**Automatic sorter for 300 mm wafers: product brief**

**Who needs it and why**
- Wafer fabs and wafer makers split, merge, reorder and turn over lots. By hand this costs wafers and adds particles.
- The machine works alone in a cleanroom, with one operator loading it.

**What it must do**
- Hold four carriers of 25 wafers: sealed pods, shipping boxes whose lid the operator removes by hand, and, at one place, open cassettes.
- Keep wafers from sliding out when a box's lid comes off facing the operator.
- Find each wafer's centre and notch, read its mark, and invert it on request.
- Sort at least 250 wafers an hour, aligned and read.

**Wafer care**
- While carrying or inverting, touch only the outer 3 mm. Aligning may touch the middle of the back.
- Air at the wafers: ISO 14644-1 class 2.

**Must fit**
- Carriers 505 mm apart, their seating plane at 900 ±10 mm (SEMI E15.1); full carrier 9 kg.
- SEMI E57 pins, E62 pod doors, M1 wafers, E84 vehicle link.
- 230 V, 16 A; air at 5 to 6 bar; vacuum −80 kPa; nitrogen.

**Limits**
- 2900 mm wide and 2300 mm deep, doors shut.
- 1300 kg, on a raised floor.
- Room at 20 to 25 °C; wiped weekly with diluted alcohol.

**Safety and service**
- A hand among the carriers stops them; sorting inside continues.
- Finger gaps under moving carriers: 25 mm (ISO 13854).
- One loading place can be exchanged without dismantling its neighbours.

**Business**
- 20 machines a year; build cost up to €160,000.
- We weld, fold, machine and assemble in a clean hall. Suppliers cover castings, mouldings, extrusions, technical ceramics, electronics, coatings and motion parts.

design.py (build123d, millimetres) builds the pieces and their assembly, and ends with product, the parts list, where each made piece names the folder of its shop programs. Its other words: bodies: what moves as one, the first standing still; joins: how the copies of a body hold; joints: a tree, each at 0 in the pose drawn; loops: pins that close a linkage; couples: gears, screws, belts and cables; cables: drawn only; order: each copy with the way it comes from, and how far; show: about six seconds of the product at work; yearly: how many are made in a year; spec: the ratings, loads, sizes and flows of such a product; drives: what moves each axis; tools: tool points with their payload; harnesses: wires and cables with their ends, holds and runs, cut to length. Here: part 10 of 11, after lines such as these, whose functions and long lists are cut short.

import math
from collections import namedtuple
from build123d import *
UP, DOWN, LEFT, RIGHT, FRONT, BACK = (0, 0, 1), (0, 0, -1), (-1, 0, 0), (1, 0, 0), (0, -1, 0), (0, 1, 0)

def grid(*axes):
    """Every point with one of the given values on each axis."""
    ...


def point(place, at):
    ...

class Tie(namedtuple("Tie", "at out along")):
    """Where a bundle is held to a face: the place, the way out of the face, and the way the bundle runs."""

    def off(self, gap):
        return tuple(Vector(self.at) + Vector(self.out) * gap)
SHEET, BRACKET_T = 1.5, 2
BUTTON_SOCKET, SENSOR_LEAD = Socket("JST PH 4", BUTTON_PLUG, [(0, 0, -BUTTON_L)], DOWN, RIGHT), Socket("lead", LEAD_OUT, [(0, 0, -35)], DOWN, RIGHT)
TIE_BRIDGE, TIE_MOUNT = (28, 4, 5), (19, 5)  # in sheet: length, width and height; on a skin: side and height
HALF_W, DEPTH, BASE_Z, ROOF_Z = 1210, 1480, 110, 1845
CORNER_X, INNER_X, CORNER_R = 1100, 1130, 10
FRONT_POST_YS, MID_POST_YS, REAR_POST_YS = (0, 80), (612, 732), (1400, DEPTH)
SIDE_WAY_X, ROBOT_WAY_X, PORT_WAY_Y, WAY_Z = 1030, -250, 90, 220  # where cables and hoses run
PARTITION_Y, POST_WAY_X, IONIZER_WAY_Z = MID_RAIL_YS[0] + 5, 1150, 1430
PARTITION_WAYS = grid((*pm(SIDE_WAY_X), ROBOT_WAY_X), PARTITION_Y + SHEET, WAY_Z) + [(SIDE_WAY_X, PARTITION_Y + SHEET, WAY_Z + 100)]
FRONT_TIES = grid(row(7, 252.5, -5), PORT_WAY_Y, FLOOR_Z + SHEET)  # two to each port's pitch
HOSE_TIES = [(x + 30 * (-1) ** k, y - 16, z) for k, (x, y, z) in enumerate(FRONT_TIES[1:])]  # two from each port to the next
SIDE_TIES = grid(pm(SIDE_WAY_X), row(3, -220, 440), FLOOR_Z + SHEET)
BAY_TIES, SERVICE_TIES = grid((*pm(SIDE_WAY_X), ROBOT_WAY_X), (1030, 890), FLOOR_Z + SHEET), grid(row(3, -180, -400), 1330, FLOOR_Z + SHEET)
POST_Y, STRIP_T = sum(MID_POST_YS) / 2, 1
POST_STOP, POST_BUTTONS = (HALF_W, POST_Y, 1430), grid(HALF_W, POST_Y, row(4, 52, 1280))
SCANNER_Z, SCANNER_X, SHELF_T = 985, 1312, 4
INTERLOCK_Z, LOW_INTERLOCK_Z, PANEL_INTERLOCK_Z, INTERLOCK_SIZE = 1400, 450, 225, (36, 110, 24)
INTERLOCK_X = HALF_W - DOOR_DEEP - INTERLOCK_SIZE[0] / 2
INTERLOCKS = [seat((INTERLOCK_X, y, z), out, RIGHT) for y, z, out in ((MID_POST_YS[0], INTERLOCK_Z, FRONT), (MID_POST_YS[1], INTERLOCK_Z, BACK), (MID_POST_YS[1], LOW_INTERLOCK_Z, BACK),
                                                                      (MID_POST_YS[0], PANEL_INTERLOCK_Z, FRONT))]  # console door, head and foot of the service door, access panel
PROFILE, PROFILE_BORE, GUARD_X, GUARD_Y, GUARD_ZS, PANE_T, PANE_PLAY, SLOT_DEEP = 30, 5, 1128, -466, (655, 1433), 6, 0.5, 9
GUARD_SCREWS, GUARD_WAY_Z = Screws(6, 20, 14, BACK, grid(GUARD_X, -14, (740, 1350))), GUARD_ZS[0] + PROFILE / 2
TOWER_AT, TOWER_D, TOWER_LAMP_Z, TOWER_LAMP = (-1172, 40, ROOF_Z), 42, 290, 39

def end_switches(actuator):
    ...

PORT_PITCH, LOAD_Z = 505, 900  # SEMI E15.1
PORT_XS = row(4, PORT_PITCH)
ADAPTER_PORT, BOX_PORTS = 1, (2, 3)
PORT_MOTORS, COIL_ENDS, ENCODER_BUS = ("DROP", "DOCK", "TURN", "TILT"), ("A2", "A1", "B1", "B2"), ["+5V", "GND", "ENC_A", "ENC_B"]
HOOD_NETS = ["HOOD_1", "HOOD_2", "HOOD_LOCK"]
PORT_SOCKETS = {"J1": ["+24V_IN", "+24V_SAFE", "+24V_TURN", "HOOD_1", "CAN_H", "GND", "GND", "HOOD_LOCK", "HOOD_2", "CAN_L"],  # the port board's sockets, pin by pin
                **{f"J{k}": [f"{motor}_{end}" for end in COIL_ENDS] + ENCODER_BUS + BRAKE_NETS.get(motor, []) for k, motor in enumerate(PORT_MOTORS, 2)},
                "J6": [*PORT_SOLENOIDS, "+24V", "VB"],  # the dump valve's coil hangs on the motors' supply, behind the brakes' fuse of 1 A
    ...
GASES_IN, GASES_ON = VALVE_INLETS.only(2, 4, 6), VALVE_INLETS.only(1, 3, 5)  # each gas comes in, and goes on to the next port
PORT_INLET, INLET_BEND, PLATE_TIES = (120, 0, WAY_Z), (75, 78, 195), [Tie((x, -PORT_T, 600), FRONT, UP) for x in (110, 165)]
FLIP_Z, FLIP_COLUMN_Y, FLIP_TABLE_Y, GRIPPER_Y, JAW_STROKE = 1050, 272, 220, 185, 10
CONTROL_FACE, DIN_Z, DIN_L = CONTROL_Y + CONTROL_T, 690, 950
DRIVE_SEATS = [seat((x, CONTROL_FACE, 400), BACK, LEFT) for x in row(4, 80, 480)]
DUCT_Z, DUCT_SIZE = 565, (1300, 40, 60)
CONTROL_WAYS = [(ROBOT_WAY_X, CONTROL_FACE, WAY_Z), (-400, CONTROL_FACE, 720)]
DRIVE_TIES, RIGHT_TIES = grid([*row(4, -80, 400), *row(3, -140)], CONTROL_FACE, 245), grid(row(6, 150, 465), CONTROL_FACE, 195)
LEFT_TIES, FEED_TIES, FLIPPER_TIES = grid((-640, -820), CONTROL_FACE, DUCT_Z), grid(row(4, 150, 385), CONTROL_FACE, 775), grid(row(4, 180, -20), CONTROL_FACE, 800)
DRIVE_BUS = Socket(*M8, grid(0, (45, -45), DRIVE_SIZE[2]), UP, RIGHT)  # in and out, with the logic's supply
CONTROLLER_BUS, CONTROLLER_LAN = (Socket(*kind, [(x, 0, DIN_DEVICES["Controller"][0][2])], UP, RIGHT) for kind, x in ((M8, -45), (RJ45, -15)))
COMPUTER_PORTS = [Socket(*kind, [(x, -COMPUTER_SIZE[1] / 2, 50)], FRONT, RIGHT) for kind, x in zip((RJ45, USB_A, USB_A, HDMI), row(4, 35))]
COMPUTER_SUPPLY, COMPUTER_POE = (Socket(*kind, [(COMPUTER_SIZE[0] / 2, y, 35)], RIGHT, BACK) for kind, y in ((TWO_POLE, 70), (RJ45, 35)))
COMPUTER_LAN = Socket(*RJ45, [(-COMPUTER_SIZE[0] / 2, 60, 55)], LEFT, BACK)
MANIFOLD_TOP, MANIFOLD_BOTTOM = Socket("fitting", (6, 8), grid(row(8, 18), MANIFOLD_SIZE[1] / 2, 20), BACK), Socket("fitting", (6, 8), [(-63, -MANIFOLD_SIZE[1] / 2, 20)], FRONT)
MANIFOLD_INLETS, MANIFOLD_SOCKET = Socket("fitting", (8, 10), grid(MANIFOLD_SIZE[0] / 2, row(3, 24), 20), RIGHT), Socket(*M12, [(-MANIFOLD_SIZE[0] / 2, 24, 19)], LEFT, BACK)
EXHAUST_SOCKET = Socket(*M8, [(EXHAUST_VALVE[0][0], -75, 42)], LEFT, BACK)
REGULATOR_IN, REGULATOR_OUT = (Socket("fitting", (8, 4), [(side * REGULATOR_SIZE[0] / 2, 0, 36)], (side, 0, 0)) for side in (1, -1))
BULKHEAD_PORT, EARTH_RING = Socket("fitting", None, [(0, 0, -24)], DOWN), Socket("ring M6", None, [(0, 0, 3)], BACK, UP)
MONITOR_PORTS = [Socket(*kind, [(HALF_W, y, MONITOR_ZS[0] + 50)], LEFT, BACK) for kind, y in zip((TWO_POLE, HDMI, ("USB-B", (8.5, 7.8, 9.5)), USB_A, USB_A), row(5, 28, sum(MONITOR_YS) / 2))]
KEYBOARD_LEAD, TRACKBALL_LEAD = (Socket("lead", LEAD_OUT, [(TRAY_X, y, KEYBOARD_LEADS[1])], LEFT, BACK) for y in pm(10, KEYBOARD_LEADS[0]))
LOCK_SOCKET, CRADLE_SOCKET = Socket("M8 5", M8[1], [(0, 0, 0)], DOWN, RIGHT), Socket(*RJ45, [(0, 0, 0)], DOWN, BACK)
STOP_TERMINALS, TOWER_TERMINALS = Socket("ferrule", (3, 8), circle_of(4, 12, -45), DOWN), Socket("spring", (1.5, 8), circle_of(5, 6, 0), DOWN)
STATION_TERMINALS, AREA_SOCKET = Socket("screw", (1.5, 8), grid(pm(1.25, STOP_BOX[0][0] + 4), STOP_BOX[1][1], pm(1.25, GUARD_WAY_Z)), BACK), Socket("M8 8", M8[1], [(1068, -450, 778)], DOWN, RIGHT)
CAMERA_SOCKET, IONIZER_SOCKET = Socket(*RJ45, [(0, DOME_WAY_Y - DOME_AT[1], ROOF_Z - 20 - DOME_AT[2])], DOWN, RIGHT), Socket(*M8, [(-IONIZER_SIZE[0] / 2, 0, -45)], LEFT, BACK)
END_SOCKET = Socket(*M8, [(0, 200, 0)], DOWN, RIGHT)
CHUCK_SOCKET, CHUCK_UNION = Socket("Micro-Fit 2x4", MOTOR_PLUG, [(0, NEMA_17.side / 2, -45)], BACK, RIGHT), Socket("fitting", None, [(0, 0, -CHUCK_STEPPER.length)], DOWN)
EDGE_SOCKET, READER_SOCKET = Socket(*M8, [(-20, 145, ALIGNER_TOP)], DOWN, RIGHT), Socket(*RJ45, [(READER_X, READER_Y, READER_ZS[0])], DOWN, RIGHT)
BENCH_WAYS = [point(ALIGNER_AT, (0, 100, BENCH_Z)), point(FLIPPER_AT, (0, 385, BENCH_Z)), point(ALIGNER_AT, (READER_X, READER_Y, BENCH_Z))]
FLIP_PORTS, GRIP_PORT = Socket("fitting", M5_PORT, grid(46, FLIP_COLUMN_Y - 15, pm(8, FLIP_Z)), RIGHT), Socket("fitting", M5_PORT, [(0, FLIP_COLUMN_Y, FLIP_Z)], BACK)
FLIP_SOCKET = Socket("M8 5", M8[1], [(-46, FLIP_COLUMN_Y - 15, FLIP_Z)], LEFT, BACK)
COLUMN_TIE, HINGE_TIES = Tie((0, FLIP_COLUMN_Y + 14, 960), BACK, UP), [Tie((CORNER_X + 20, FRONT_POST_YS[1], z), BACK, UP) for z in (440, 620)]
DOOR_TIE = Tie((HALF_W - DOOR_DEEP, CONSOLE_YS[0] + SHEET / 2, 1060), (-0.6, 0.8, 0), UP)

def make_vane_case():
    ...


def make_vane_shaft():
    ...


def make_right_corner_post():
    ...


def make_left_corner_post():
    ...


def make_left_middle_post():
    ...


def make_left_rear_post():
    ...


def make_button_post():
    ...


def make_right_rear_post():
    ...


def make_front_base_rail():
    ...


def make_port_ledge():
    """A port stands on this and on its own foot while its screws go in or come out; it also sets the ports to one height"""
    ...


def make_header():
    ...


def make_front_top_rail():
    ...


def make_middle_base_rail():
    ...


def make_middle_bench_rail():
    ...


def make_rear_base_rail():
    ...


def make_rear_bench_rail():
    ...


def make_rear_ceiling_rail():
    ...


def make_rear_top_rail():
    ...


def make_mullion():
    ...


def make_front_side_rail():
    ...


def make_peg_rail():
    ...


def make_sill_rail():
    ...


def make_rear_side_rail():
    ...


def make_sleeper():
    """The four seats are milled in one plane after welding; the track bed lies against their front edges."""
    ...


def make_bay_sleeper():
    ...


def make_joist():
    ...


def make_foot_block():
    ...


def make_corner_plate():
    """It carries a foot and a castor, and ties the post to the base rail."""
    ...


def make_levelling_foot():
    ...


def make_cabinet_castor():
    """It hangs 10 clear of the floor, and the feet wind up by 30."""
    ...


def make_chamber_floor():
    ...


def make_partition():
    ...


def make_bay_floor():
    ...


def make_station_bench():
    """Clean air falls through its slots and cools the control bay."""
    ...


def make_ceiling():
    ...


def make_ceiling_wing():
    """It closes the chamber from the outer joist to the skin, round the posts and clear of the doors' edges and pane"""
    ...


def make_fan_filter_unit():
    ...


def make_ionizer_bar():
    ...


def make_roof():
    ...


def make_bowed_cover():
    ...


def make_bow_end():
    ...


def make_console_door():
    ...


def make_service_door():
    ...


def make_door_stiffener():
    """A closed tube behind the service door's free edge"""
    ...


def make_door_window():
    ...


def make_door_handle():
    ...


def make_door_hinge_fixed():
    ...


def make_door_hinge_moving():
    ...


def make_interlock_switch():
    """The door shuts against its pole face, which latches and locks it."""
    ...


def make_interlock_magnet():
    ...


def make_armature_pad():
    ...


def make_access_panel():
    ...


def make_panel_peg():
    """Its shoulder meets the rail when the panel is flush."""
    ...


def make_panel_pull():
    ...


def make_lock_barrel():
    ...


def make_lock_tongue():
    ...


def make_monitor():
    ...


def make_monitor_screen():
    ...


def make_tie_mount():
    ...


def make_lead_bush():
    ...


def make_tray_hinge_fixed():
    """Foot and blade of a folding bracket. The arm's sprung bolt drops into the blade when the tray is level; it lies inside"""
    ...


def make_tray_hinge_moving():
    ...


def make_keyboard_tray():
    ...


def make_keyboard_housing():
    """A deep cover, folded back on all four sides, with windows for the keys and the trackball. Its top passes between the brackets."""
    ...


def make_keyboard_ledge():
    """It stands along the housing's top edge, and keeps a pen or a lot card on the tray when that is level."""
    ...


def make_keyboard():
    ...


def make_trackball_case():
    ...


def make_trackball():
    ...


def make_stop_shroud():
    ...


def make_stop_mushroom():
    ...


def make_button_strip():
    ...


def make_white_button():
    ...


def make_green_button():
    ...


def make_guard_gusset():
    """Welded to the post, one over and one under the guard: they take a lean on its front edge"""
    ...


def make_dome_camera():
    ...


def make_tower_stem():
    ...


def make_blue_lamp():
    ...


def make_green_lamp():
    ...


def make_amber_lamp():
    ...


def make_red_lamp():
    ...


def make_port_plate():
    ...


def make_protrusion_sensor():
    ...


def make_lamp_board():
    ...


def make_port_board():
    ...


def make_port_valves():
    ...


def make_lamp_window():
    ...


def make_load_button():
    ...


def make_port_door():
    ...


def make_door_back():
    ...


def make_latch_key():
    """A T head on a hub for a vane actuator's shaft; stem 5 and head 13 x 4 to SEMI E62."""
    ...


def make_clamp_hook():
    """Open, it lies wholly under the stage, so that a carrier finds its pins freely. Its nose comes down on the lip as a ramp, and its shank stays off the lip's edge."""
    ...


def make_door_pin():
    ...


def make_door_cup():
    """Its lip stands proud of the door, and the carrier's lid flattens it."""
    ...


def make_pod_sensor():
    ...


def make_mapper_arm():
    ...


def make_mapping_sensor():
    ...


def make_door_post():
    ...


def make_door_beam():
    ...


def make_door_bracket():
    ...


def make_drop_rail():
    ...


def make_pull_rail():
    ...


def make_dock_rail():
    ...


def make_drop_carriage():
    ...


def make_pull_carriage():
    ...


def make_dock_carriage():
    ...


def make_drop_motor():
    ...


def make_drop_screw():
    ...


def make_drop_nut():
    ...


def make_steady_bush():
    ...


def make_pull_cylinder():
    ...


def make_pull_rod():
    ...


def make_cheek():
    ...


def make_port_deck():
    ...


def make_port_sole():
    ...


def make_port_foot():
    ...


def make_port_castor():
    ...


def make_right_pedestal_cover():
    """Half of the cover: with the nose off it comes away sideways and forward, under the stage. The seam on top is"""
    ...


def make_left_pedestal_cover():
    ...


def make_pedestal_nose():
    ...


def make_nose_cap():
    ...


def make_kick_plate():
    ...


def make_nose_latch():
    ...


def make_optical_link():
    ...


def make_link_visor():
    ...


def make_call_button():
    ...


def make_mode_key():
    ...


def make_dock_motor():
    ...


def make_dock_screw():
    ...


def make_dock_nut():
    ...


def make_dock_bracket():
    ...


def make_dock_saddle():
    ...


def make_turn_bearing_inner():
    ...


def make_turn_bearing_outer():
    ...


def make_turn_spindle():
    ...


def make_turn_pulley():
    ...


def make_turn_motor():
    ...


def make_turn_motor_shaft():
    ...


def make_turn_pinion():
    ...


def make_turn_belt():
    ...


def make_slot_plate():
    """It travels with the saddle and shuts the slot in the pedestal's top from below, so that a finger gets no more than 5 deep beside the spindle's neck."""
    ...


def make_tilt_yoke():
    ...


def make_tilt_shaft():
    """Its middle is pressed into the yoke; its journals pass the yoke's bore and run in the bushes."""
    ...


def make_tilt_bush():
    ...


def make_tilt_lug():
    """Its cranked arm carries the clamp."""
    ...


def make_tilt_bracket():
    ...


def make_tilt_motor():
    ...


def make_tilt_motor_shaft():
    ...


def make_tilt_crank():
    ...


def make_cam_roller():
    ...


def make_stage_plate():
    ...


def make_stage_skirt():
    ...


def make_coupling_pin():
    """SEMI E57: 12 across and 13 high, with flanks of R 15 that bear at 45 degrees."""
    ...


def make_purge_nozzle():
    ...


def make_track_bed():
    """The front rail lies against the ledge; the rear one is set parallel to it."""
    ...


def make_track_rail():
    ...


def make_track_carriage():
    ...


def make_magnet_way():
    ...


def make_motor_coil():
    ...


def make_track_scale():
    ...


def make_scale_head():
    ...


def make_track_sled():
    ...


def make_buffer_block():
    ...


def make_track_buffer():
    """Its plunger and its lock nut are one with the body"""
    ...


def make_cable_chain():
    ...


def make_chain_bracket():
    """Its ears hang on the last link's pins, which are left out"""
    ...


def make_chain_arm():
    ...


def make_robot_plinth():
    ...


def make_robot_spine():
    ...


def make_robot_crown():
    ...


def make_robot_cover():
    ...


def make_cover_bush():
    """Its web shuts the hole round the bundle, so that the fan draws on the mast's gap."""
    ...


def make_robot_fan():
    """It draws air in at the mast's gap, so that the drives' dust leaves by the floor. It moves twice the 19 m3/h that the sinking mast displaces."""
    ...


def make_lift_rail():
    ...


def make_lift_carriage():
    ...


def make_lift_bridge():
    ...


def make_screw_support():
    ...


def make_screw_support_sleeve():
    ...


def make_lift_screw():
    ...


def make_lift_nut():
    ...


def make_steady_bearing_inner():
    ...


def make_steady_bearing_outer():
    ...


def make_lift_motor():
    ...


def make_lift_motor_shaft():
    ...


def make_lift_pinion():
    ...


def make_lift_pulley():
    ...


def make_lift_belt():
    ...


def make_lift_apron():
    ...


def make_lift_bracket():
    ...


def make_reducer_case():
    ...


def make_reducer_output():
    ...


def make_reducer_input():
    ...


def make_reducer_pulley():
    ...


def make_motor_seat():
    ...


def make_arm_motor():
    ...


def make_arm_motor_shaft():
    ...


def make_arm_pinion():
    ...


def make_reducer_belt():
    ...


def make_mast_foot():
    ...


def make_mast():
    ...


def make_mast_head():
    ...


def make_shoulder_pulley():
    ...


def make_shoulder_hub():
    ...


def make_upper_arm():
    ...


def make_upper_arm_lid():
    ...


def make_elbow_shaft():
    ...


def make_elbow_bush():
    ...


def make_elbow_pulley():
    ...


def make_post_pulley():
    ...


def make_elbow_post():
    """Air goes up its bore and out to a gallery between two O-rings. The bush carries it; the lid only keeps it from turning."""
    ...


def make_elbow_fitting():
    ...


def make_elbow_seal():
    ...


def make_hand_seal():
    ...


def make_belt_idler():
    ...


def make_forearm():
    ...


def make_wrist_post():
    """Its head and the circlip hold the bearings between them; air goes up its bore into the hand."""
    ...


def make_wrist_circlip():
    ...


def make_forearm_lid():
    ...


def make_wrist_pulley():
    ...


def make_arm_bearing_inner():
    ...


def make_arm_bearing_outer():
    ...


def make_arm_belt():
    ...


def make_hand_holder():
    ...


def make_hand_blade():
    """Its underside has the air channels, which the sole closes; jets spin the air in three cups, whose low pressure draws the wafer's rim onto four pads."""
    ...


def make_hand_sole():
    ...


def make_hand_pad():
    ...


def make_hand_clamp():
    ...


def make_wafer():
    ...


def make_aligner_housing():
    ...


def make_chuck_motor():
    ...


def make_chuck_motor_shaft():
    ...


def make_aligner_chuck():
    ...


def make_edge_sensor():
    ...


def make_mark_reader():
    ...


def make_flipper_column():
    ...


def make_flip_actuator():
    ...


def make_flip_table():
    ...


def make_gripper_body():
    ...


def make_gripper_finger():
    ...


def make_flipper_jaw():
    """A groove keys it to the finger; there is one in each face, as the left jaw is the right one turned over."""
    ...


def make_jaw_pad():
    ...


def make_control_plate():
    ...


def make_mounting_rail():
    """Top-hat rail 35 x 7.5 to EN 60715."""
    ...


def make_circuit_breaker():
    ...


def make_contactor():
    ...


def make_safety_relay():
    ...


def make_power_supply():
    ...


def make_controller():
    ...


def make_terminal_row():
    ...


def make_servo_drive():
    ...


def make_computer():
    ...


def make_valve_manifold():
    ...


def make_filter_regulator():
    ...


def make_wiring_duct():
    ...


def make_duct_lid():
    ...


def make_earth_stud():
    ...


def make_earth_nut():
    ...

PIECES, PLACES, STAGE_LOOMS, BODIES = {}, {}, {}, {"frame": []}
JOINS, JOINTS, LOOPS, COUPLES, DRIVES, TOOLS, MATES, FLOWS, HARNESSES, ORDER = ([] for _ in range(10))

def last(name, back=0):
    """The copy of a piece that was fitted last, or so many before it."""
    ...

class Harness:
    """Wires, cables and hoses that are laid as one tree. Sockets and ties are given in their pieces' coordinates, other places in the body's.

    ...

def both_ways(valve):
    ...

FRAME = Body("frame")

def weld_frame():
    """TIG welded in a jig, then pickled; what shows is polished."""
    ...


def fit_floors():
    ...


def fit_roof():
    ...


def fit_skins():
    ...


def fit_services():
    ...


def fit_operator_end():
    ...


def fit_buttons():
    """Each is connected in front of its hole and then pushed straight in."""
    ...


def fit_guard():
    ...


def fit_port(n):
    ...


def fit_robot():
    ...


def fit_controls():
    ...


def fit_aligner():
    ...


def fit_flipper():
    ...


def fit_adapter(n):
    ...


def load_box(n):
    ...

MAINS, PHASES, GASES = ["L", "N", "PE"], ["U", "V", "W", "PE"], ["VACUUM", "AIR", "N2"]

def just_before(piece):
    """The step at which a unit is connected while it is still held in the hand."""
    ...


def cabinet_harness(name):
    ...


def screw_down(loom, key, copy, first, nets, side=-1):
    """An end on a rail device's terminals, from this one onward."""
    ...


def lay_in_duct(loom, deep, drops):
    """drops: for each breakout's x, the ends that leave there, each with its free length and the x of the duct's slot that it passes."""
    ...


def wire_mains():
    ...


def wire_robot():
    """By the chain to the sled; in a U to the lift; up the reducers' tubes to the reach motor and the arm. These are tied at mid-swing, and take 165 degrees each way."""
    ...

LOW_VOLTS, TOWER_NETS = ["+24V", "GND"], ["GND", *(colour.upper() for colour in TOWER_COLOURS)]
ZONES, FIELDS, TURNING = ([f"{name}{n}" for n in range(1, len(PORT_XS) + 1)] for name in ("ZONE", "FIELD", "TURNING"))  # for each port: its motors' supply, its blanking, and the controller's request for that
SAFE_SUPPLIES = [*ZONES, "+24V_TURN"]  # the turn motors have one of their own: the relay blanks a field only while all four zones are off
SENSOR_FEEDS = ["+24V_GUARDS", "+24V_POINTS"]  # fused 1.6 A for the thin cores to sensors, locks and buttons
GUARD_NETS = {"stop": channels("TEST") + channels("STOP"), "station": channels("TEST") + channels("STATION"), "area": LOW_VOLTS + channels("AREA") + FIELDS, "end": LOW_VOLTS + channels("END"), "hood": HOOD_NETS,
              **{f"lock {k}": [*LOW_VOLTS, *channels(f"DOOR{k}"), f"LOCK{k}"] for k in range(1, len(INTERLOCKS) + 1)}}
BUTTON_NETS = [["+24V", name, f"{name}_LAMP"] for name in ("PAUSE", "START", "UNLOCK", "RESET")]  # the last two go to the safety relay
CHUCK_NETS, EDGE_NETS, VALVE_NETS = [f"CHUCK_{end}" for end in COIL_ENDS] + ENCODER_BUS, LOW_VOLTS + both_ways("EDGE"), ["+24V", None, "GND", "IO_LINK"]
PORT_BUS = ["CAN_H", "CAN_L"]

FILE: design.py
def wire_controls():
    """24 V, safety circuit, signals and the hoses that share their ways: one tree from the duct."""
    loom, ports = cabinet_harness("Controls"), len(PORT_XS)
    screw_down(loom, "supply", "Power supply", 5, sorted(LOW_VOLTS * 2))
    screw_down(loom, "feeds", "Terminal row", 9, ["+24V"] * 9 + SENSOR_FEEDS + ["GND"] * 8 + ["+24V_STATIONS"] * 3)
    screw_down(loom, "zones", "Terminal row", 31, SAFE_SUPPLIES)
    screw_down(loom, "port feeds", "Terminal row", 36, [net for zone in ZONES for net in ("+24V_IN", zone, "+24V_TURN", "GND", "GND")])
    screw_down(loom, "relay", "Safety relay", 1, ["+24V", *LOW_VOLTS, SENSOR_FEEDS[0], *SAFE_SUPPLIES, "SAFE", *TURNING, "K1", "GND", "MIRROR_1", "K2", "GND", "MIRROR_2", *sum([*GUARD_NETS.values(), *BUTTON_NETS[2:]], [])])
    screw_down(loom, "points", "Controller", 1, [*LOW_VOLTS, "+24V_STATIONS", SENSOR_FEEDS[1], "SAFE", *TURNING, *TOWER_NETS, *sum(BUTTON_NETS[:2], [])])
    screw_down(loom, "buses", "Controller", 25, CHUCK_NETS + EDGE_NETS + VALVE_NETS + PORT_BUS * ports)
    for k, pole in ((1, "+24V"), (2, "+24V_STATIONS")):
        coil = [f"K{k}", f"MIRROR_{k}", "GND"]
        loom.wires("feeds", screw_down(loom, f"contactor {k}", f"Contactor-{k}", 5, [pole, *coil]), "1.5 mm2", 2, [pole])
        loom.wires("relay", f"contactor {k}", "0.5 mm2", 0.3, coil)
    loom.wires("feeds", "supply", "6 mm2", 18)  # two pairs share 36 A
    loom.wires("feeds", "relay", "4 mm2", 16, ["+24V"])
    loom.wires("relay", "zones", "0.75 mm2", 4)
    loom.wires("relay", "points", "0.5 mm2", 0.01, ["SAFE", *TURNING])
    loom.wires("feeds", "points", "0.75 mm2", 1.7, ["+24V_STATIONS"])
    for key, net in zip(("relay", "points"), SENSOR_FEEDS):
        loom.wires("feeds", key, "0.5 mm2", 1.4, [net])
    loom.cable("feeds", loom.end("exhaust", "Valve manifold", EXHAUST_SOCKET, ["+24V_STATIONS", None, "GND"]), "0.25 cable", 4.2, 0.2)
    for key, amps in (("relay", 1), ("points", 1.5), (loom.end("computer", "Computer", COMPUTER_SUPPLY, LOW_VOLTS), 2.5)):
        loom.wires("feeds", key, "0.75 mm2", amps, LOW_VOLTS)
    loom.end("outlets", "Valve manifold", MANIFOLD_TOP.only(5, 6, 7, 8), ["CHUCK", *GASES])
    wire_aligner(loom, "duct -430")
    loom.cable("buses", loom.end("valves", "Valve manifold", MANIFOLD_SOCKET, VALVE_NETS), "0.25 cable", 4.4, 0.3)
    lay_in_duct(loom, 42, {-430: [("outlets", 170, -475)], -230: [("valves", 205, -275), ("exhaust", 350, -275)], -170: [("port feeds", 110, -175)], -90: [("network", 210, -125), ("computer", 130, -75), ("zones", 125, -125)], 10: [("feeds", 130, -25)],
                           70: [("buses", 110, 125)], 150: [("points", 90, 175)], 240: [("supply", 100, 275)], 300: [("relay", 100, 325)], 360: [("contactor 2", 100, 375), ("contactor 1", 145, 425)]})
    wire_left_way(loom, "duct -430")
    wire_right_way(loom, "duct -170")


def wire_aligner(loom, start):
    loom.end("chuck", "Chuck motor", CHUCK_SOCKET, CHUCK_NETS, after=last("Mark reader"))
    loom.cable("buses", "chuck", "0.34 screened cable", 5.7, 1.2, CHUCK_NETS[:4])
    loom.cable("buses", "chuck", "0.14 twisted pair cable", 3.8, 0.1, ENCODER_BUS)
    loom.cable("buses", loom.end("edge", "Edge sensor", EDGE_SOCKET, EDGE_NETS, after=last("Mark reader")), "0.14 twisted pair cable", 3.8, 0.1)
    loom.cable(loom.end("network", "Computer", COMPUTER_POE, [], fitted_in_place=True), loom.end("reader", "Mark reader", READER_SOCKET, [], fitted_in_place=True), "Cat6", 5.5, 0.3)
    loom.hoses("outlets", loom.end("vacuum", "Chuck motor", CHUCK_UNION, ["CHUCK"], after=last("Mark reader")), 6)
    x, y, z = BENCH_WAYS[0]
    loom.run(start, 385, (-378, 1195, 590), (-390, 1215, 670), CONTROL_WAYS[1], (x, y + 18, z - 75), loom.fork("aligner", (x, y, z), UP), cover="ties")
    loom.run("aligner", 115, "chuck")
    loom.run("aligner", 120, "edge")
    loom.run(start, 430, (-372, 1200, 590), (-385, 1225, 670), (x + 10, CONTROL_FACE, CONTROL_WAYS[1][2]), (x + 55, y + 25, z - 75), BENCH_WAYS[2], "reader")
    loom.run("aligner", 145, (x, y - 25, z + 32), (x, y - 75, z + 24), "vacuum")


def side_way(loom, side, *bundles):
    """From the bay through the partition, and forward past the track's end."""
    key = "left" if side < 0 else "right"
    bay, floor = (loom.bridges(f"{key} {piece.lower()}", piece, [at for at in places if at[0] == side * SIDE_WAY_X], UP, FRONT, *sizes)
                  for piece, places, sizes in (("Bay floor", BAY_TIES, bundles), ("Chamber floor", SIDE_TIES, bundles[-1:])))
    loom.run(*bay, 265, (side * SIDE_WAY_X, PARTITION_Y, WAY_Z), *floor, cover="ties")
    return bay[0], floor[-1]


def up_the_post(side):
    y = FRONT_POST_YS[1]
    return (side * (POST_WAY_X - 50), y + 70, WAY_Z - 25), (side * POST_WAY_X, y, WAY_Z), (side * POST_WAY_X, y - 45, WAY_Z + 60)

def wire_left_way(loom, start):
    """The ports' cables, the first port's hoses, the ionizer and the tower."""
    bay, corner = side_way(loom, -1, 27)
    loom.run(start, 218, (-550, CONTROL_FACE + 40, DUCT_Z), *loom.bridges("left plate", "Control plate", LEFT_TIES, BACK, LEFT, 27), 595, (-950, 1172, 520), (-1005, 1165, 330), (-1028, 1110, 200), bay, cover="ties")
    front = loom.bridges("front", "Chamber floor", FRONT_TIES, UP, RIGHT, 26, 17, 17, 14, 14, 11)
    loom.run(corner, 360, (-985, 115, 178), *front, cover="ties")
    for n, (x, hold) in enumerate(zip(PORT_XS, front[::4]), 1):
        board, loom.body = loom.plug(f"port {n}", f"Port board-{n}", "J1", PORT_SOCKETS["J1"], after=f"Port valves-{n}"), FRAME.at(Pos(x, 0, 0))
        loom.cable("port feeds", board, "0.75 cable", 6.8, 4, ["+24V_IN", f"{ZONES[n - 1]}>+24V_SAFE", "+24V_TURN", "GND", "GND"])
        loom.cable("buses", board, "0.25 screened twisted pair cable", 4.5, 0.05, PORT_BUS)
        loom.run(hold, 190, INLET_BEND, loom.fork(f"inlet {n}", PORT_INLET, FRONT), cover="ties")
        loom.run(f"inlet {n}", 315, (105, -65, 245), (72, -85, 330), (62, -68, 415), board)
    loom.body = FRAME
    loom.cable("relay", f"port {ADAPTER_PORT}", "0.25 screened cable", 4.4, 0.02, HOOD_NETS)
    loom.hoses("outlets", loom.end("gases", "Port valves-1", GASES_IN, GASES, after="Port valves-1"), 6)
    loom.run("inlet 1", 81, "gases")
    loom.cable("feeds", loom.end("ionizer", "Ionizer bar", IONIZER_SOCKET, ["+24V", None, "GND"]), "0.25 cable", 4.2, 0.4)
    loom.cable("points", loom.end("tower", "Blue lamp", TOWER_TERMINALS, TOWER_NETS, after=just_before("Blue lamp")), "0.25 cable", 5.2, 0.2)
    loom.run(corner, 1350, *up_the_post(-1), loom.fork("left post", (-POST_WAY_X, 35, IONIZER_WAY_Z - 70), UP), 776, TOWER_AT, "tower", cover="braid")
    loom.run("left post", 325, (-POST_WAY_X, FRONT_POST_YS[1], IONIZER_WAY_Z), (-1125, 200, 1440), "ionizer", cover="braid")
    loom.cable("relay", loom.end("end", "End sensor", END_SOCKET, GUARD_NETS["end"], after=just_before("End sensor")), "0.25 cable", 4.4, 0.2)
    loom.run("left post", 110, "end")


def pipe_ports():
    """The gases go on from manifold to manifold; the last port's onward mouths are plugged."""
    for n, x in enumerate(PORT_XS[:-1], 1):
        loom = Harness(f"Gases {n}", FRAME.at(Pos(x, 0, 0)), after=f"@port {n + 1}")
        loom.hoses(loom.end("from", f"Port valves-{n}", GASES_ON, GASES), loom.end("to", f"Port valves-{n + 1}", GASES_IN, GASES), 6)
        floor = loom.bridges("floor", "Chamber floor", HOSE_TIES[2 * n - 2:2 * n], UP, RIGHT, 12.6)
        loom.run("from", 298, PORT_INLET, (167, 70, 195), *floor, 298, *(point(Pos(PORT_PITCH, 0, 0), at) for at in (INLET_BEND, PORT_INLET)), "to")


def wire_right_way(loom, start):
    """The operator's end, the guard and the camera."""
    loom.cable("relay", loom.end("stop", "Stop shroud", STOP_TERMINALS, GUARD_NETS["stop"]), "0.25 cable", 4.8, 0.3)
    loom.cable("relay", loom.end("area", "Area sensor", AREA_SOCKET, GUARD_NETS["area"], fitted_in_place=True), "0.14 cable", 5, 0.3)
    for key, piece, socket in (("station", "Stop station", STATION_TERMINALS), *((f"lock {k}", f"Interlock switch-{k}", LOCK_SOCKET) for k in range(1, len(INTERLOCKS) + 1))):
        loom.cable("relay", loom.end(key, piece, socket, GUARD_NETS[key], after=just_before(piece)), "0.25 cable", 4.8, 0.3)
    for k, (copy, nets) in enumerate(zip(("White button-1", "Green button-1", "White button-2", "White button-3"), BUTTON_NETS), 1):
        loom.cable("relay" if k > 2 else "points", loom.end(f"button {k}", copy, BUTTON_SOCKET, nets, keyed="by label"), "0.14 cable", 3.5, 0.02)
    loom.cable("feeds", loom.end("monitor", "Monitor", MONITOR_PORTS[0], LOW_VOLTS), "0.5 cable", 4.8, 0.9)
    for port, (key, piece, socket, kind, d) in zip(COMPUTER_PORTS, (("camera", "Dome camera", CAMERA_SOCKET, "Cat6", 5.5), ("scanner", "Scanner cradle", CRADLE_SOCKET, "USB cable", 4),
                                                                    ("touch", "Monitor", MONITOR_PORTS[2], "USB cable", 4), ("video", "Monitor", MONITOR_PORTS[1], "HDMI cable", 5))):
        far = loom.end(key, piece, socket, [], **({"after": just_before(piece)} if key == "camera" else {}))
        loom.cable(loom.end(f"{key} port", "Computer", port, [], keyed="by label"), far, kind, d, 0.3)
    plate, (bay, corner) = loom.bridges("right plate", "Control plate", RIGHT_TIES, BACK, RIGHT, 17.6, 19.2, 21), side_way(loom, 1, 21, 15)
    loom.run(start, 570, (-175, 1200, 520), (-150, 1215, 330), (-50, 1195, 205), *plate, 295, (950, 1165, 190), (1022, 1100, 178), bay, cover="ties")
    loom.run("video port", 220, plate[2])
    loom.run("touch port", 190, plate[2])
    loom.run("scanner port", 300, (200, 1195, 215), plate[4])
    loom.run("camera port", 265, (230, 1200, 222), plate[4])

    z, x = PARTITION_WAYS[3][2], INNER_X + 20
    sill, shelf, buttons, locks = (loom.fork(key, (x, POST_Y + aside, high), UP) for key, aside, high in (("sill", 0, 540), ("shelf", 0, 880), ("buttons", 15, 1130), ("locks", 15, 1330)))
    loom.run(bay, 692, (SIDE_WAY_X, 900, 250), PARTITION_WAYS[3], (1058, 695, z), (INNER_X, POST_Y, z), (x + 25, POST_Y, z + 60), sill, 341, shelf, 252, buttons, 202, locks, cover="braid")
    loom.run(shelf, 230, (HALF_W, POST_Y, SCANNER_Z - 28), (SCANNER_X - 22, POST_Y, SCANNER_Z - 44), "scanner")
    for k, (_, _, high) in enumerate(POST_BUTTONS, 1):
        loom.run(buttons, high - 1080, (x, POST_Y - 10, high - 35), f"button {k}")
    loom.run(locks, 100, "lock 1")
    loom.run(locks, 90, "lock 3")
    loom.run(sill, 345, (x + 25, POST_Y + 25, 400), (INTERLOCK_X, POST_Y + 22, PANEL_INTERLOCK_Z + 35), "lock 4")
    loom.run(sill, 115, "lock 2")
    loom.run(locks, 125, (x - 10, POST_Y + 18, 1400), "stop")

    loom.run(corner, 573, *up_the_post(1), loom.fork("right post", (1140, 55, 580), UP), 1280, "camera", cover="braid")
    outer, inner = (loom.line(key, "Guard bottom rail", grid(side * (PROFILE / 2 - SLOT_DEEP), 0, ways), (side, 0, 0), UP, 2.6, tape=True)
                    for key, side, ways in (("outer slot", 1, (40, 140, 240)), ("inner slot", -1, (40, 200, 360))))
    loom.run("right post", 165, (GUARD_X + 8, 12, GUARD_WAY_Z - 1), *outer, 80, "station")
    loom.run("right post", 165, (GUARD_X - 8, 12, GUARD_WAY_Z - 1), *inner, 160, (1100, -420, 675), "area")

    post = loom.line("hinge", "Right corner post", [tie.at for tie in HINGE_TIES], BACK, UP, 5.5)
    face = loom.tape("door face", "Console door", (HALF_W - SHEET, 190, 1150), LEFT, BACK, 5.5)
    loom.run(corner, 355, (1075, 125, 250), *post, 500, loom.tie("door edge", "Console door", DOOR_TIE, 6.5), 160, face, cover="spiral")
    for k, key in enumerate(("monitor", "video", "touch")):
        loom.run(face, 170 + 35 * k, (1160 - 10 * k, 250 + 25 * k, 1180), key)


def wire_keyboard():
    for k, (piece, lead) in enumerate((("Keyboard", KEYBOARD_LEAD), ("Trackball case", TRACKBALL_LEAD))):
        loom = Harness(piece, FRAME, after="@tray")
        face = loom.tie("door", last("Tie mount", 1 - k), Tie((0, 0, TIE_MOUNT[1]), UP, FRONT), 1.9)
        loom.cable(loom.end(piece, piece, lead, []), loom.end(f"hub {k + 1}", "Monitor", MONITOR_PORTS[3 + k], [], keyed="alike"), "USB cable", 3.5, 0.1)
        _, y, z = lead.mouths[0]
        loom.run(piece, 305, (1172, y, z), (1132, y, z + 50), (1175, y - 15, z + 140), face, 200, (1165, 385 + 20 * k, 1170), f"hub {k + 1}")


def pipe_flipper():
    loom, flip = cabinet_harness("Flipper"), both_ways("FLIP")
    loom.end("valves", "Valve manifold", MANIFOLD_TOP.only(2, 3, 4), [*flip, "GRIP"])
    loom.hoses("valves", loom.end("flip", "Flip actuator", FLIP_PORTS, flip), 4)
    loom.hoses("valves", loom.end("grip", "Flip actuator", GRIP_PORT, ["GRIP"]), 4)
    plate, column, (x, y, z) = loom.bridges("plate", "Control plate", FLIPPER_TIES, BACK, RIGHT, 9), loom.tie("column", "Flipper column", COLUMN_TIE, 5), BENCH_WAYS[1]
    loom.run("valves", 455, (-395, 1225, 520), (-350, 1228, 620), (-345, 1180, 760), *plate, 515, (350, 1190, 790), (x, y - 60, z - 50), (x, y, z), column, cover="ties")
    switches = end_switches("FLIP") + end_switches("GRIP")[1:]
    loom.cable(screw_down(loom, "points", "Controller", 40, switches, 1), loom.end("switches", "Flip actuator", FLIP_SOCKET, switches), "0.14 cable", 4, 0.02)
    loom.run("points", 185, (125, CONTROL_FACE + 20, 795), plate[-1])
    loom.run(column, 230, (x - 45, y - 85, FLIP_Z - 35), (x - 120, y - 100, FLIP_Z - 12), "switches")
    loom.run(column, 130, (x, y - 72, FLIP_Z - 25), "grip")
    loom.run(column, 190, (x + 45, y - 88, FLIP_Z - 30), (x + 85, y - 108, FLIP_Z - 5), "flip")


def wire_links():
    """Ready-made cables from unit to unit."""
    def link(name, kind, d, first, second, *via):
        loom = cabinet_harness(name)
        loom.cable(loom.end("from", *first, [], keyed="by label"), loom.end("to", *second, [], keyed="by label"), kind, d, 0.5)
        loom.run("from", *via, "to")

    link("Network", "Cat6", 5.5, ("Controller", CONTROLLER_LAN), ("Computer", COMPUTER_LAN), 365, (190, 1290, 660), (280, 1270, 540), (312, 1225, 480))
    link("Bus 1", "Cat5e bus and power cable", 5, ("Controller", CONTROLLER_BUS), ("Servo drive-1", DRIVE_BUS.only(1)), 380, (225, 1320, 660), (335, 1365, 500))
    for k, place in enumerate(DRIVE_SEATS[:-1], 1):
        link(f"Bus {k + 1}", "Cat5e bus and power cable", 5, (f"Servo drive-{k}", DRIVE_BUS.only(2)), (f"Servo drive-{k + 1}", DRIVE_BUS.only(1)), 185, point(place, (-40, 0, 220)))


def pipe_services():
    loom = cabinet_harness("Services")
    floor = loom.bridges("floor", "Bay floor", SERVICE_TIES, UP, LEFT, 16.6)
    for k, (gas, piece, port) in enumerate(zip(GASES, ("Valve manifold", "Filter regulator-1", "Filter regulator-2"), (MANIFOLD_INLETS.only(1), REGULATOR_IN, REGULATOR_IN)), 1):
        loom.hoses(loom.end(f"union {k}", f"Bulkhead union-{k}", BULKHEAD_PORT, [f"SITE_{gas}"]), loom.end(gas, piece, port, [f"SITE_{gas}"]), 8)
    loom.run("union 1", 355, (-80, 1370, 330), floor[0])
    loom.run("union 2", 395, (-30, 1360, 320), floor[0])
    loom.run("union 3", 450, (20, 1350, 310), *floor)
    loom.run(floor[2], 410, (-540, 1280, 240), (-590, 1200, 345), "VACUUM")
    loom.run(floor[-1], 405, (-720, 1290, 250), (-755, 1220, 365), "AIR")
    loom.run(floor[-1], 535, (-820, 1290, 230), (-905, 1210, 355), "N2")
    for k, via in ((1, [130]), (2, [340, (-762, 1215, 425), (-680, 1262, 440), (-600, 1215, 430)])):
        loom, gas = cabinet_harness(f"Regulator {k}"), GASES[k]
        loom.hoses(loom.end("from", f"Filter regulator-{k}", REGULATOR_OUT, [gas]), loom.end("to", "Valve manifold", MANIFOLD_INLETS.only(k + 1), [gas]), 8)
        loom.run("from", *via, "to")


ORDER += weld_frame() + fit_floors()
ORDER += fit_robot()
ORDER += fit_controls() + fit_aligner() + fit_flipper()
for number in range(1, len(PORT_XS) + 1):
    ORDER += fit_port(number)
ORDER += fit_roof() + fit_operator_end() + fit_guard() + fit_services() + fit_buttons()
wire_mains()
wire_robot()
wire_controls()
pipe_ports()
wire_keyboard()
wire_links()
pipe_flipper()
pipe_services()
ORDER += fit_skins()
ORDER += fit_adapter(ADAPTER_PORT)
for number in BOX_PORTS:
    ORDER += load_box(number)


def placed(shape, name):
    return [place * shape for place in PLACES[name]]


if __name__ == "__main__":
    assembly = Compound(children=[
        *placed(make_front_base_rail(), "Front base rail"),  # Front base rail
        *placed(make_port_ledge(), "Port ledge"),  # Port ledge
        *placed(make_guard_gusset(), "Guard gusset"),  # Guard gusset
        *placed(make_mullion(), "Mullion"),  # Mullion
        *placed(make_header(), "Header"),  # Header
        *placed(make_sleeper(), "Sleeper"),  # Sleeper
        *placed(make_middle_base_rail(), "Middle base rail"),  # Middle base rail
        *placed(make_bay_sleeper(), "Bay sleeper"),  # Bay sleeper
        *placed(make_rear_base_rail(), "Rear base rail"),  # Rear base rail
        *placed(make_left_corner_post(), "Left corner post"),  # Left corner post
        *placed(make_left_rear_post(), "Left rear post"),  # Left rear post
        *placed(make_rear_side_rail(), "Rear side rail"),  # Rear side rail
        *placed(make_left_middle_post(), "Left middle post"),  # Left middle post
        *placed(make_front_side_rail(), "Front side rail"),  # Front side rail
        *placed(make_right_corner_post(), "Right corner post"),  # Right corner post
        *placed(make_right_rear_post(), "Right rear post"),  # Right rear post
        *placed(make_button_post(), "Button post"),  # Button post
        *placed(make_peg_rail(), "Peg rail"),  # Peg rail
        *placed(make_sill_rail(), "Sill rail"),  # Sill rail
        *placed(make_front_top_rail(), "Front top rail"),  # Front top rail
        *placed(make_middle_bench_rail(), "Middle bench rail"),  # Middle bench rail
        *placed(make_rear_bench_rail(), "Rear bench rail"),  # Rear bench rail
        *placed(make_rear_ceiling_rail(), "Rear ceiling rail"),  # Rear ceiling rail
        *placed(make_rear_top_rail(), "Rear top rail"),  # Rear top rail
        *placed(make_joist(), "Joist"),  # Joist
        *placed(make_ceiling_wing(), "Ceiling wing"),  # Ceiling wing
        *placed(make_foot_block(), "Foot block"),  # Foot block
        *placed(make_corner_plate(), "Corner plate"),  # Corner plate
        *placed(make_levelling_foot(), "Levelling foot"),  # Levelling foot
        *placed(make_cabinet_castor(), "Cabinet castor"),  # Cabinet castor
        *placed(make_chamber_floor(), "Chamber floor"),  # Chamber floor
        *placed(make_partition(), "Partition"),  # Partition
        *placed(make_bay_floor(), "Bay floor"),  # Bay floor
        *placed(make_track_bed(), "Track bed"),  # Track bed
        *placed(make_track_rail(), "Track rail"),  # Track rail
        *placed(make_magnet_way(), "Magnet way"),  # Magnet way
        *placed(make_track_scale(), "Track scale"),  # Track scale
        *placed(make_track_carriage(), "Track carriage"),  # Track carriage
        *placed(make_track_sled(), "Track sled"),  # Track sled
        *placed(make_motor_coil(), "Motor coil"),  # Motor coil
        *placed(make_scale_head(), "Scale head"),  # Scale head
        *placed(make_buffer_block(), "Buffer block"),  # Buffer block
        *placed(make_track_buffer(), "Track buffer"),  # Track buffer
        *placed(make_cable_chain(), "Cable chain"),  # Cable chain
        *placed(make_robot_plinth(), "Robot plinth"),  # Robot plinth
        *placed(make_robot_spine(), "Robot spine"),  # Robot spine
        *placed(make_lift_rail(), "Lift rail"),  # Lift rail
        *placed(make_lift_carriage(), "Lift carriage"),  # Lift carriage
        *placed(make_lift_bridge(), "Lift bridge"),  # Lift bridge
        *placed(make_screw_support(), "Screw support"),  # Screw support
        *placed(make_screw_support_sleeve(), "Screw support sleeve"),  # Screw support sleeve
        *placed(make_lift_screw(), "Lift screw"),  # Lift screw
        *placed(make_lift_pulley(), "Lift pulley"),  # Lift pulley
        *placed(make_lift_motor(), "Lift motor"),  # Lift motor
        *placed(make_lift_motor_shaft(), "Lift motor shaft"),  # Lift motor shaft
        *placed(make_lift_pinion(), "Lift pinion"),  # Lift pinion
        *placed(make_lift_belt(), "Lift belt"),  # Lift belt
        *placed(make_lift_apron(), "Lift apron"),  # Lift apron
        *placed(make_lift_bracket(), "Lift bracket"),  # Lift bracket
        *placed(make_lift_nut(), "Lift nut"),  # Lift nut
        *placed(make_reducer_case(), "Reducer case"),  # Reducer case
        *placed(make_reducer_output(), "Reducer output"),  # Reducer output
        *placed(make_reducer_input(), "Reducer input"),  # Reducer input
        *placed(make_reducer_pulley(), "Reducer pulley"),  # Reducer pulley
        *placed(make_motor_seat(), "Motor seat"),  # Motor seat
        *placed(make_arm_motor(), "Arm motor"),  # Arm motor
        *placed(make_arm_motor_shaft(), "Arm motor shaft"),  # Arm motor shaft
        *placed(make_arm_pinion(), "Arm pinion"),  # Arm pinion
        *placed(make_reducer_belt(), "Reducer belt"),  # Reducer belt
        *placed(make_mast_foot(), "Mast foot"),  # Mast foot
        *placed(make_mast(), "Mast"),  # Mast
        *placed(make_steady_bearing_inner(), "Steady bearing inner"),  # Steady bearing inner
        *placed(make_steady_bearing_outer(), "Steady bearing outer"),  # Steady bearing outer
        *placed(make_robot_crown(), "Robot crown"),  # Robot crown
        *placed(make_mast_head(), "Mast head"),  # Mast head
        *placed(make_shoulder_pulley(), "Shoulder pulley"),  # Shoulder pulley
        *placed(make_shoulder_hub(), "Shoulder hub"),  # Shoulder hub
        *placed(make_upper_arm(), "Upper arm"),  # Upper arm
        *placed(make_arm_bearing_outer(), "Arm bearing outer"),  # Arm bearing outer
        *placed(make_arm_bearing_inner(), "Arm bearing inner"),  # Arm bearing inner
        *placed(make_elbow_shaft(), "Elbow shaft"),  # Elbow shaft
        *placed(make_elbow_bush(), "Elbow bush"),  # Elbow bush
        *placed(make_elbow_pulley(), "Elbow pulley"),  # Elbow pulley
        *placed(make_arm_belt(), "Arm belt"),  # Arm belt
        *placed(make_upper_arm_lid(), "Upper arm lid"),  # Upper arm lid
        *placed(make_elbow_post(), "Elbow post"),  # Elbow post
        *placed(make_elbow_seal(), "Elbow seal"),  # Elbow seal
        *placed(make_elbow_fitting(), "Elbow fitting"),  # Elbow fitting
        *placed(make_belt_idler(), "Belt idler"),  # Belt idler
        *placed(make_forearm(), "Forearm"),  # Forearm
        *placed(make_post_pulley(), "Post pulley"),  # Post pulley
        *placed(make_wrist_post(), "Wrist post"),  # Wrist post
        *placed(make_wrist_circlip(), "Wrist circlip"),  # Wrist circlip
        *placed(make_hand_seal(), "Hand seal"),  # Hand seal
        *placed(make_wrist_pulley(), "Wrist pulley"),  # Wrist pulley
        *placed(make_forearm_lid(), "Forearm lid"),  # Forearm lid
        *placed(make_hand_holder(), "Hand holder"),  # Hand holder
        *placed(make_robot_cover(), "Robot cover"),  # Robot cover
        *placed(make_robot_fan(), "Robot fan"),  # Robot fan
        *placed(make_chain_arm(), "Chain arm"),  # Chain arm
        *placed(make_chain_bracket(), "Chain bracket"),  # Chain bracket
        *placed(make_cover_bush(), "Cover bush"),  # Cover bush
        *placed(make_hand_sole(), "Hand sole"),  # Hand sole
        *placed(make_hand_blade(), "Hand blade"),  # Hand blade
        *placed(make_hand_pad(), "Hand pad"),  # Hand pad
        *placed(make_hand_clamp(), "Hand clamp"),  # Hand clamp
        *placed(make_wafer(), "Wafer"),  # Wafer
        *placed(make_control_plate(), "Control plate"),  # Control plate
        *placed(make_mounting_rail(), "Mounting rail"),  # Mounting rail
        *placed(make_circuit_breaker(), "Circuit breaker"),  # Circuit breaker
        *placed(make_contactor(), "Contactor"),  # Contactor
        *placed(make_safety_relay(), "Safety relay"),  # Safety relay
        *placed(make_power_supply(), "Power supply"),  # Power supply
        *placed(make_controller(), "Controller"),  # Controller
        *placed(make_terminal_row(), "Terminal row"),  # Terminal row
        *placed(make_servo_drive(), "Servo drive"),  # Servo drive
        *placed(make_computer(), "Computer"),  # Computer
        *placed(make_valve_manifold(), "Valve manifold"),  # Valve manifold
        *placed(make_filter_regulator(), "Filter regulator"),  # Filter regulator
        *placed(make_wiring_duct(), "Wiring duct"),  # Wiring duct
        *placed(make_duct_lid(), "Duct lid"),  # Duct lid
        *placed(make_earth_stud(), "Earth stud"),  # Earth stud
        *placed(make_earth_nut(), "Earth nut"),  # Earth nut
        *placed(make_station_bench(), "Station bench"),  # Station bench
        *placed(make_aligner_housing(), "Aligner housing"),  # Aligner housing
        *placed(make_chuck_motor(), "Chuck motor"),  # Chuck motor
        *placed(make_chuck_motor_shaft(), "Chuck motor shaft"),  # Chuck motor shaft
        *placed(make_aligner_chuck(), "Aligner chuck"),  # Aligner chuck
        *placed(make_edge_sensor(), "Edge sensor"),  # Edge sensor
        *placed(make_mark_reader(), "Mark reader"),  # Mark reader
        *placed(make_flipper_column(), "Flipper column"),  # Flipper column
        *placed(make_flip_actuator(), "Flip actuator"),  # Flip actuator
        *placed(make_flip_table(), "Flip table"),  # Flip table
        *placed(make_gripper_body(), "Gripper body"),  # Gripper body
        *placed(make_gripper_finger(), "Gripper finger"),  # Gripper finger
        *placed(make_flipper_jaw(), "Flipper jaw"),  # Flipper jaw
        *placed(make_jaw_pad(), "Jaw pad"),  # Jaw pad
        *placed(make_port_plate(), "Port plate"),  # Port plate
        *placed(make_protrusion_sensor(), "Protrusion sensor"),  # Protrusion sensor
        *placed(make_lamp_board(), "Lamp board"),  # Lamp board
        *placed(make_lamp_window(), "Lamp window"),  # Lamp window
        *placed(make_load_button(), "Load button"),  # Load button
        *placed(make_port_board(), "Port board"),  # Port board
        *placed(make_port_valves(), "Port valves"),  # Port valves
        *placed(make_drop_rail(), "Drop rail"),  # Drop rail
        *placed(make_drop_carriage(), "Drop carriage"),  # Drop carriage
        *placed(make_door_bracket(), "Door bracket"),  # Door bracket
        *placed(make_pull_rail(), "Pull rail"),  # Pull rail
        *placed(make_pull_carriage(), "Pull carriage"),  # Pull carriage
        *placed(make_drop_nut(), "Drop nut"),  # Drop nut
        *placed(make_door_beam(), "Door beam"),  # Door beam
        *placed(make_pull_cylinder(), "Pull cylinder"),  # Pull cylinder
        *placed(make_pull_rod(), "Pull rod"),  # Pull rod
        *placed(make_port_door(), "Port door"),  # Port door
        *placed(make_door_pin(), "Door pin"),  # Door pin
        *placed(make_door_cup(), "Door cup"),  # Door cup
        *placed(make_pod_sensor(), "Pod sensor"),  # Pod sensor
        *placed(make_vane_case(), "Vane case"),  # Vane case
        *placed(make_vane_shaft(), "Vane shaft"),  # Vane shaft
        *placed(make_latch_key(), "Latch key"),  # Latch key
        *placed(make_mapper_arm(), "Mapper arm"),  # Mapper arm
        *placed(make_mapping_sensor(), "Mapping sensor"),  # Mapping sensor
        *placed(make_door_back(), "Door back"),  # Door back
        *placed(make_door_post(), "Door post"),  # Door post
        *placed(make_cheek(), "Cheek"),  # Cheek
        *placed(make_port_sole(), "Port sole"),  # Port sole
        *placed(make_steady_bush(), "Steady bush"),  # Steady bush
        *placed(make_port_castor(), "Port castor"),  # Port castor
        *placed(make_port_foot(), "Port foot"),  # Port foot
        *placed(make_port_deck(), "Port deck"),  # Port deck
        *placed(make_drop_motor(), "Drop motor"),  # Drop motor
        *placed(make_drop_screw(), "Drop screw"),  # Drop screw
        *placed(make_dock_rail(), "Dock rail"),  # Dock rail
        *placed(make_dock_carriage(), "Dock carriage"),  # Dock carriage
        *placed(make_dock_saddle(), "Dock saddle"),  # Dock saddle
        *placed(make_turn_bearing_outer(), "Turn bearing outer"),  # Turn bearing outer
        *placed(make_turn_bearing_inner(), "Turn bearing inner"),  # Turn bearing inner
        *placed(make_turn_spindle(), "Turn spindle"),  # Turn spindle
        *placed(make_turn_pulley(), "Turn pulley"),  # Turn pulley
        *placed(make_turn_motor(), "Turn motor"),  # Turn motor
        *placed(make_turn_motor_shaft(), "Turn motor shaft"),  # Turn motor shaft
        *placed(make_turn_pinion(), "Turn pinion"),  # Turn pinion
        *placed(make_turn_belt(), "Turn belt"),  # Turn belt
        *placed(make_slot_plate(), "Slot plate"),  # Slot plate
        *placed(make_dock_bracket(), "Dock bracket"),  # Dock bracket
        *placed(make_dock_motor(), "Dock motor"),  # Dock motor
        *placed(make_dock_screw(), "Dock screw"),  # Dock screw
        *placed(make_dock_nut(), "Dock nut"),  # Dock nut
        *placed(make_right_pedestal_cover(), "Right pedestal cover"),  # Right pedestal cover
        *placed(make_left_pedestal_cover(), "Left pedestal cover"),  # Left pedestal cover
        *placed(make_tilt_yoke(), "Tilt yoke"),  # Tilt yoke
        *placed(make_tilt_bracket(), "Tilt bracket"),  # Tilt bracket
        *placed(make_tilt_bush(), "Tilt bush"),  # Tilt bush
        *placed(make_tilt_motor(), "Tilt motor"),  # Tilt motor
        *placed(make_tilt_motor_shaft(), "Tilt motor shaft"),  # Tilt motor shaft
        *placed(make_tilt_crank(), "Tilt crank"),  # Tilt crank
        *placed(make_cam_roller(), "Cam roller"),  # Cam roller
        *placed(make_stage_plate(), "Stage plate"),  # Stage plate
        *placed(make_tilt_lug(), "Tilt lug"),  # Tilt lug
        *placed(make_coupling_pin(), "Coupling pin"),  # Coupling pin
        *placed(make_purge_nozzle(), "Purge nozzle"),  # Purge nozzle
        *placed(make_clamp_hook(), "Clamp hook"),  # Clamp hook
        *placed(make_tilt_shaft(), "Tilt shaft"),  # Tilt shaft
        *placed(make_stage_skirt(), "Stage skirt"),  # Stage skirt
        *placed(make_pedestal_nose(), "Pedestal nose"),  # Pedestal nose
        *placed(make_kick_plate(), "Kick plate"),  # Kick plate

        *placed(make_nose_cap(), "Nose cap"),  # Nose cap
        *placed(make_link_visor(), "Link visor"),  # Link visor
        *placed(make_nose_latch(), "Nose latch"),  # Nose latch
        *placed(make_optical_link(), "Optical link"),  # Optical link
        *placed(make_call_button(), "Call button"),  # Call button
        *placed(make_mode_key(), "Mode key"),  # Mode key
        *placed(make_ionizer_bar(), "Ionizer bar"),  # Ionizer bar
        *placed(make_ceiling(), "Ceiling"),  # Ceiling
        *placed(make_fan_filter_unit(), "Fan filter unit"),  # Fan filter unit
        *placed(make_roof(), "Roof"),  # Roof
        *placed(make_bowed_cover(), "Bowed cover"),  # Bowed cover
        *placed(make_bow_end(), "Bow end"),  # Bow end
        *placed(make_dome_camera(), "Dome camera"),  # Dome camera
        *placed(make_tower_stem(), "Tower stem"),  # Tower stem
        *placed(make_blue_lamp(), "Blue lamp"),  # Blue lamp
        *placed(make_green_lamp(), "Green lamp"),  # Green lamp
        *placed(make_amber_lamp(), "Amber lamp"),  # Amber lamp
        *placed(make_red_lamp(), "Red lamp"),  # Red lamp
        *placed(make_console_door(), "Console door"),  # Console door
        *placed(make_door_hinge_fixed(), "Door hinge fixed"),  # Door hinge fixed
        *placed(make_door_hinge_moving(), "Door hinge moving"),  # Door hinge moving
        *placed(make_interlock_magnet(), "Interlock magnet"),  # Interlock magnet
        *placed(make_armature_pad(), "Armature pad"),  # Armature pad
        *placed(make_interlock_switch(), "Interlock switch"),  # Interlock switch
        *placed(make_service_door(), "Service door"),  # Service door
        *placed(make_door_stiffener(), "Door stiffener"),  # Door stiffener
        *placed(make_door_window(), "Door window"),  # Door window
        *placed(make_door_handle(), "Door handle"),  # Door handle
        *placed(make_tie_mount(), "Tie mount"),  # Tie mount
        *placed(make_lead_bush(), "Lead bush"),  # Lead bush
        *placed(make_monitor(), "Monitor"),  # Monitor
        *placed(make_monitor_screen(), "Monitor screen"),  # Monitor screen
        *placed(make_keyboard_tray(), "Keyboard tray"),  # Keyboard tray
        *placed(make_keyboard_housing(), "Keyboard housing"),  # Keyboard housing
        *placed(make_keyboard_ledge(), "Keyboard ledge"),  # Keyboard ledge
        *placed(make_keyboard(), "Keyboard"),  # Keyboard
        *placed(make_trackball_case(), "Trackball case"),  # Trackball case
        *placed(make_trackball(), "Trackball"),  # Trackball
        *placed(make_tray_hinge_fixed(), "Tray hinge fixed"),  # Tray hinge fixed
        *placed(make_tray_hinge_moving(), "Tray hinge moving"),  # Tray hinge moving
        *placed(make_access_panel(), "Access panel"),  # Access panel
        *placed(make_panel_peg(), "Panel peg"),  # Panel peg
        *placed(make_panel_pull(), "Panel pull"),  # Panel pull
        *placed(make_lock_barrel(), "Lock barrel"),  # Lock barrel
        *placed(make_lock_tongue(), "Lock tongue"),  # Lock tongue
        *placed(make_stop_shroud(), "Stop shroud"),  # Stop shroud
        *placed(make_stop_mushroom(), "Stop mushroom"),  # Stop mushroom
        *placed(make_button_strip(), "Button strip"),  # Button strip
        *placed(make_white_button(), "White button"),  # White button
        *placed(make_green_button(), "Green button"),  # Green button
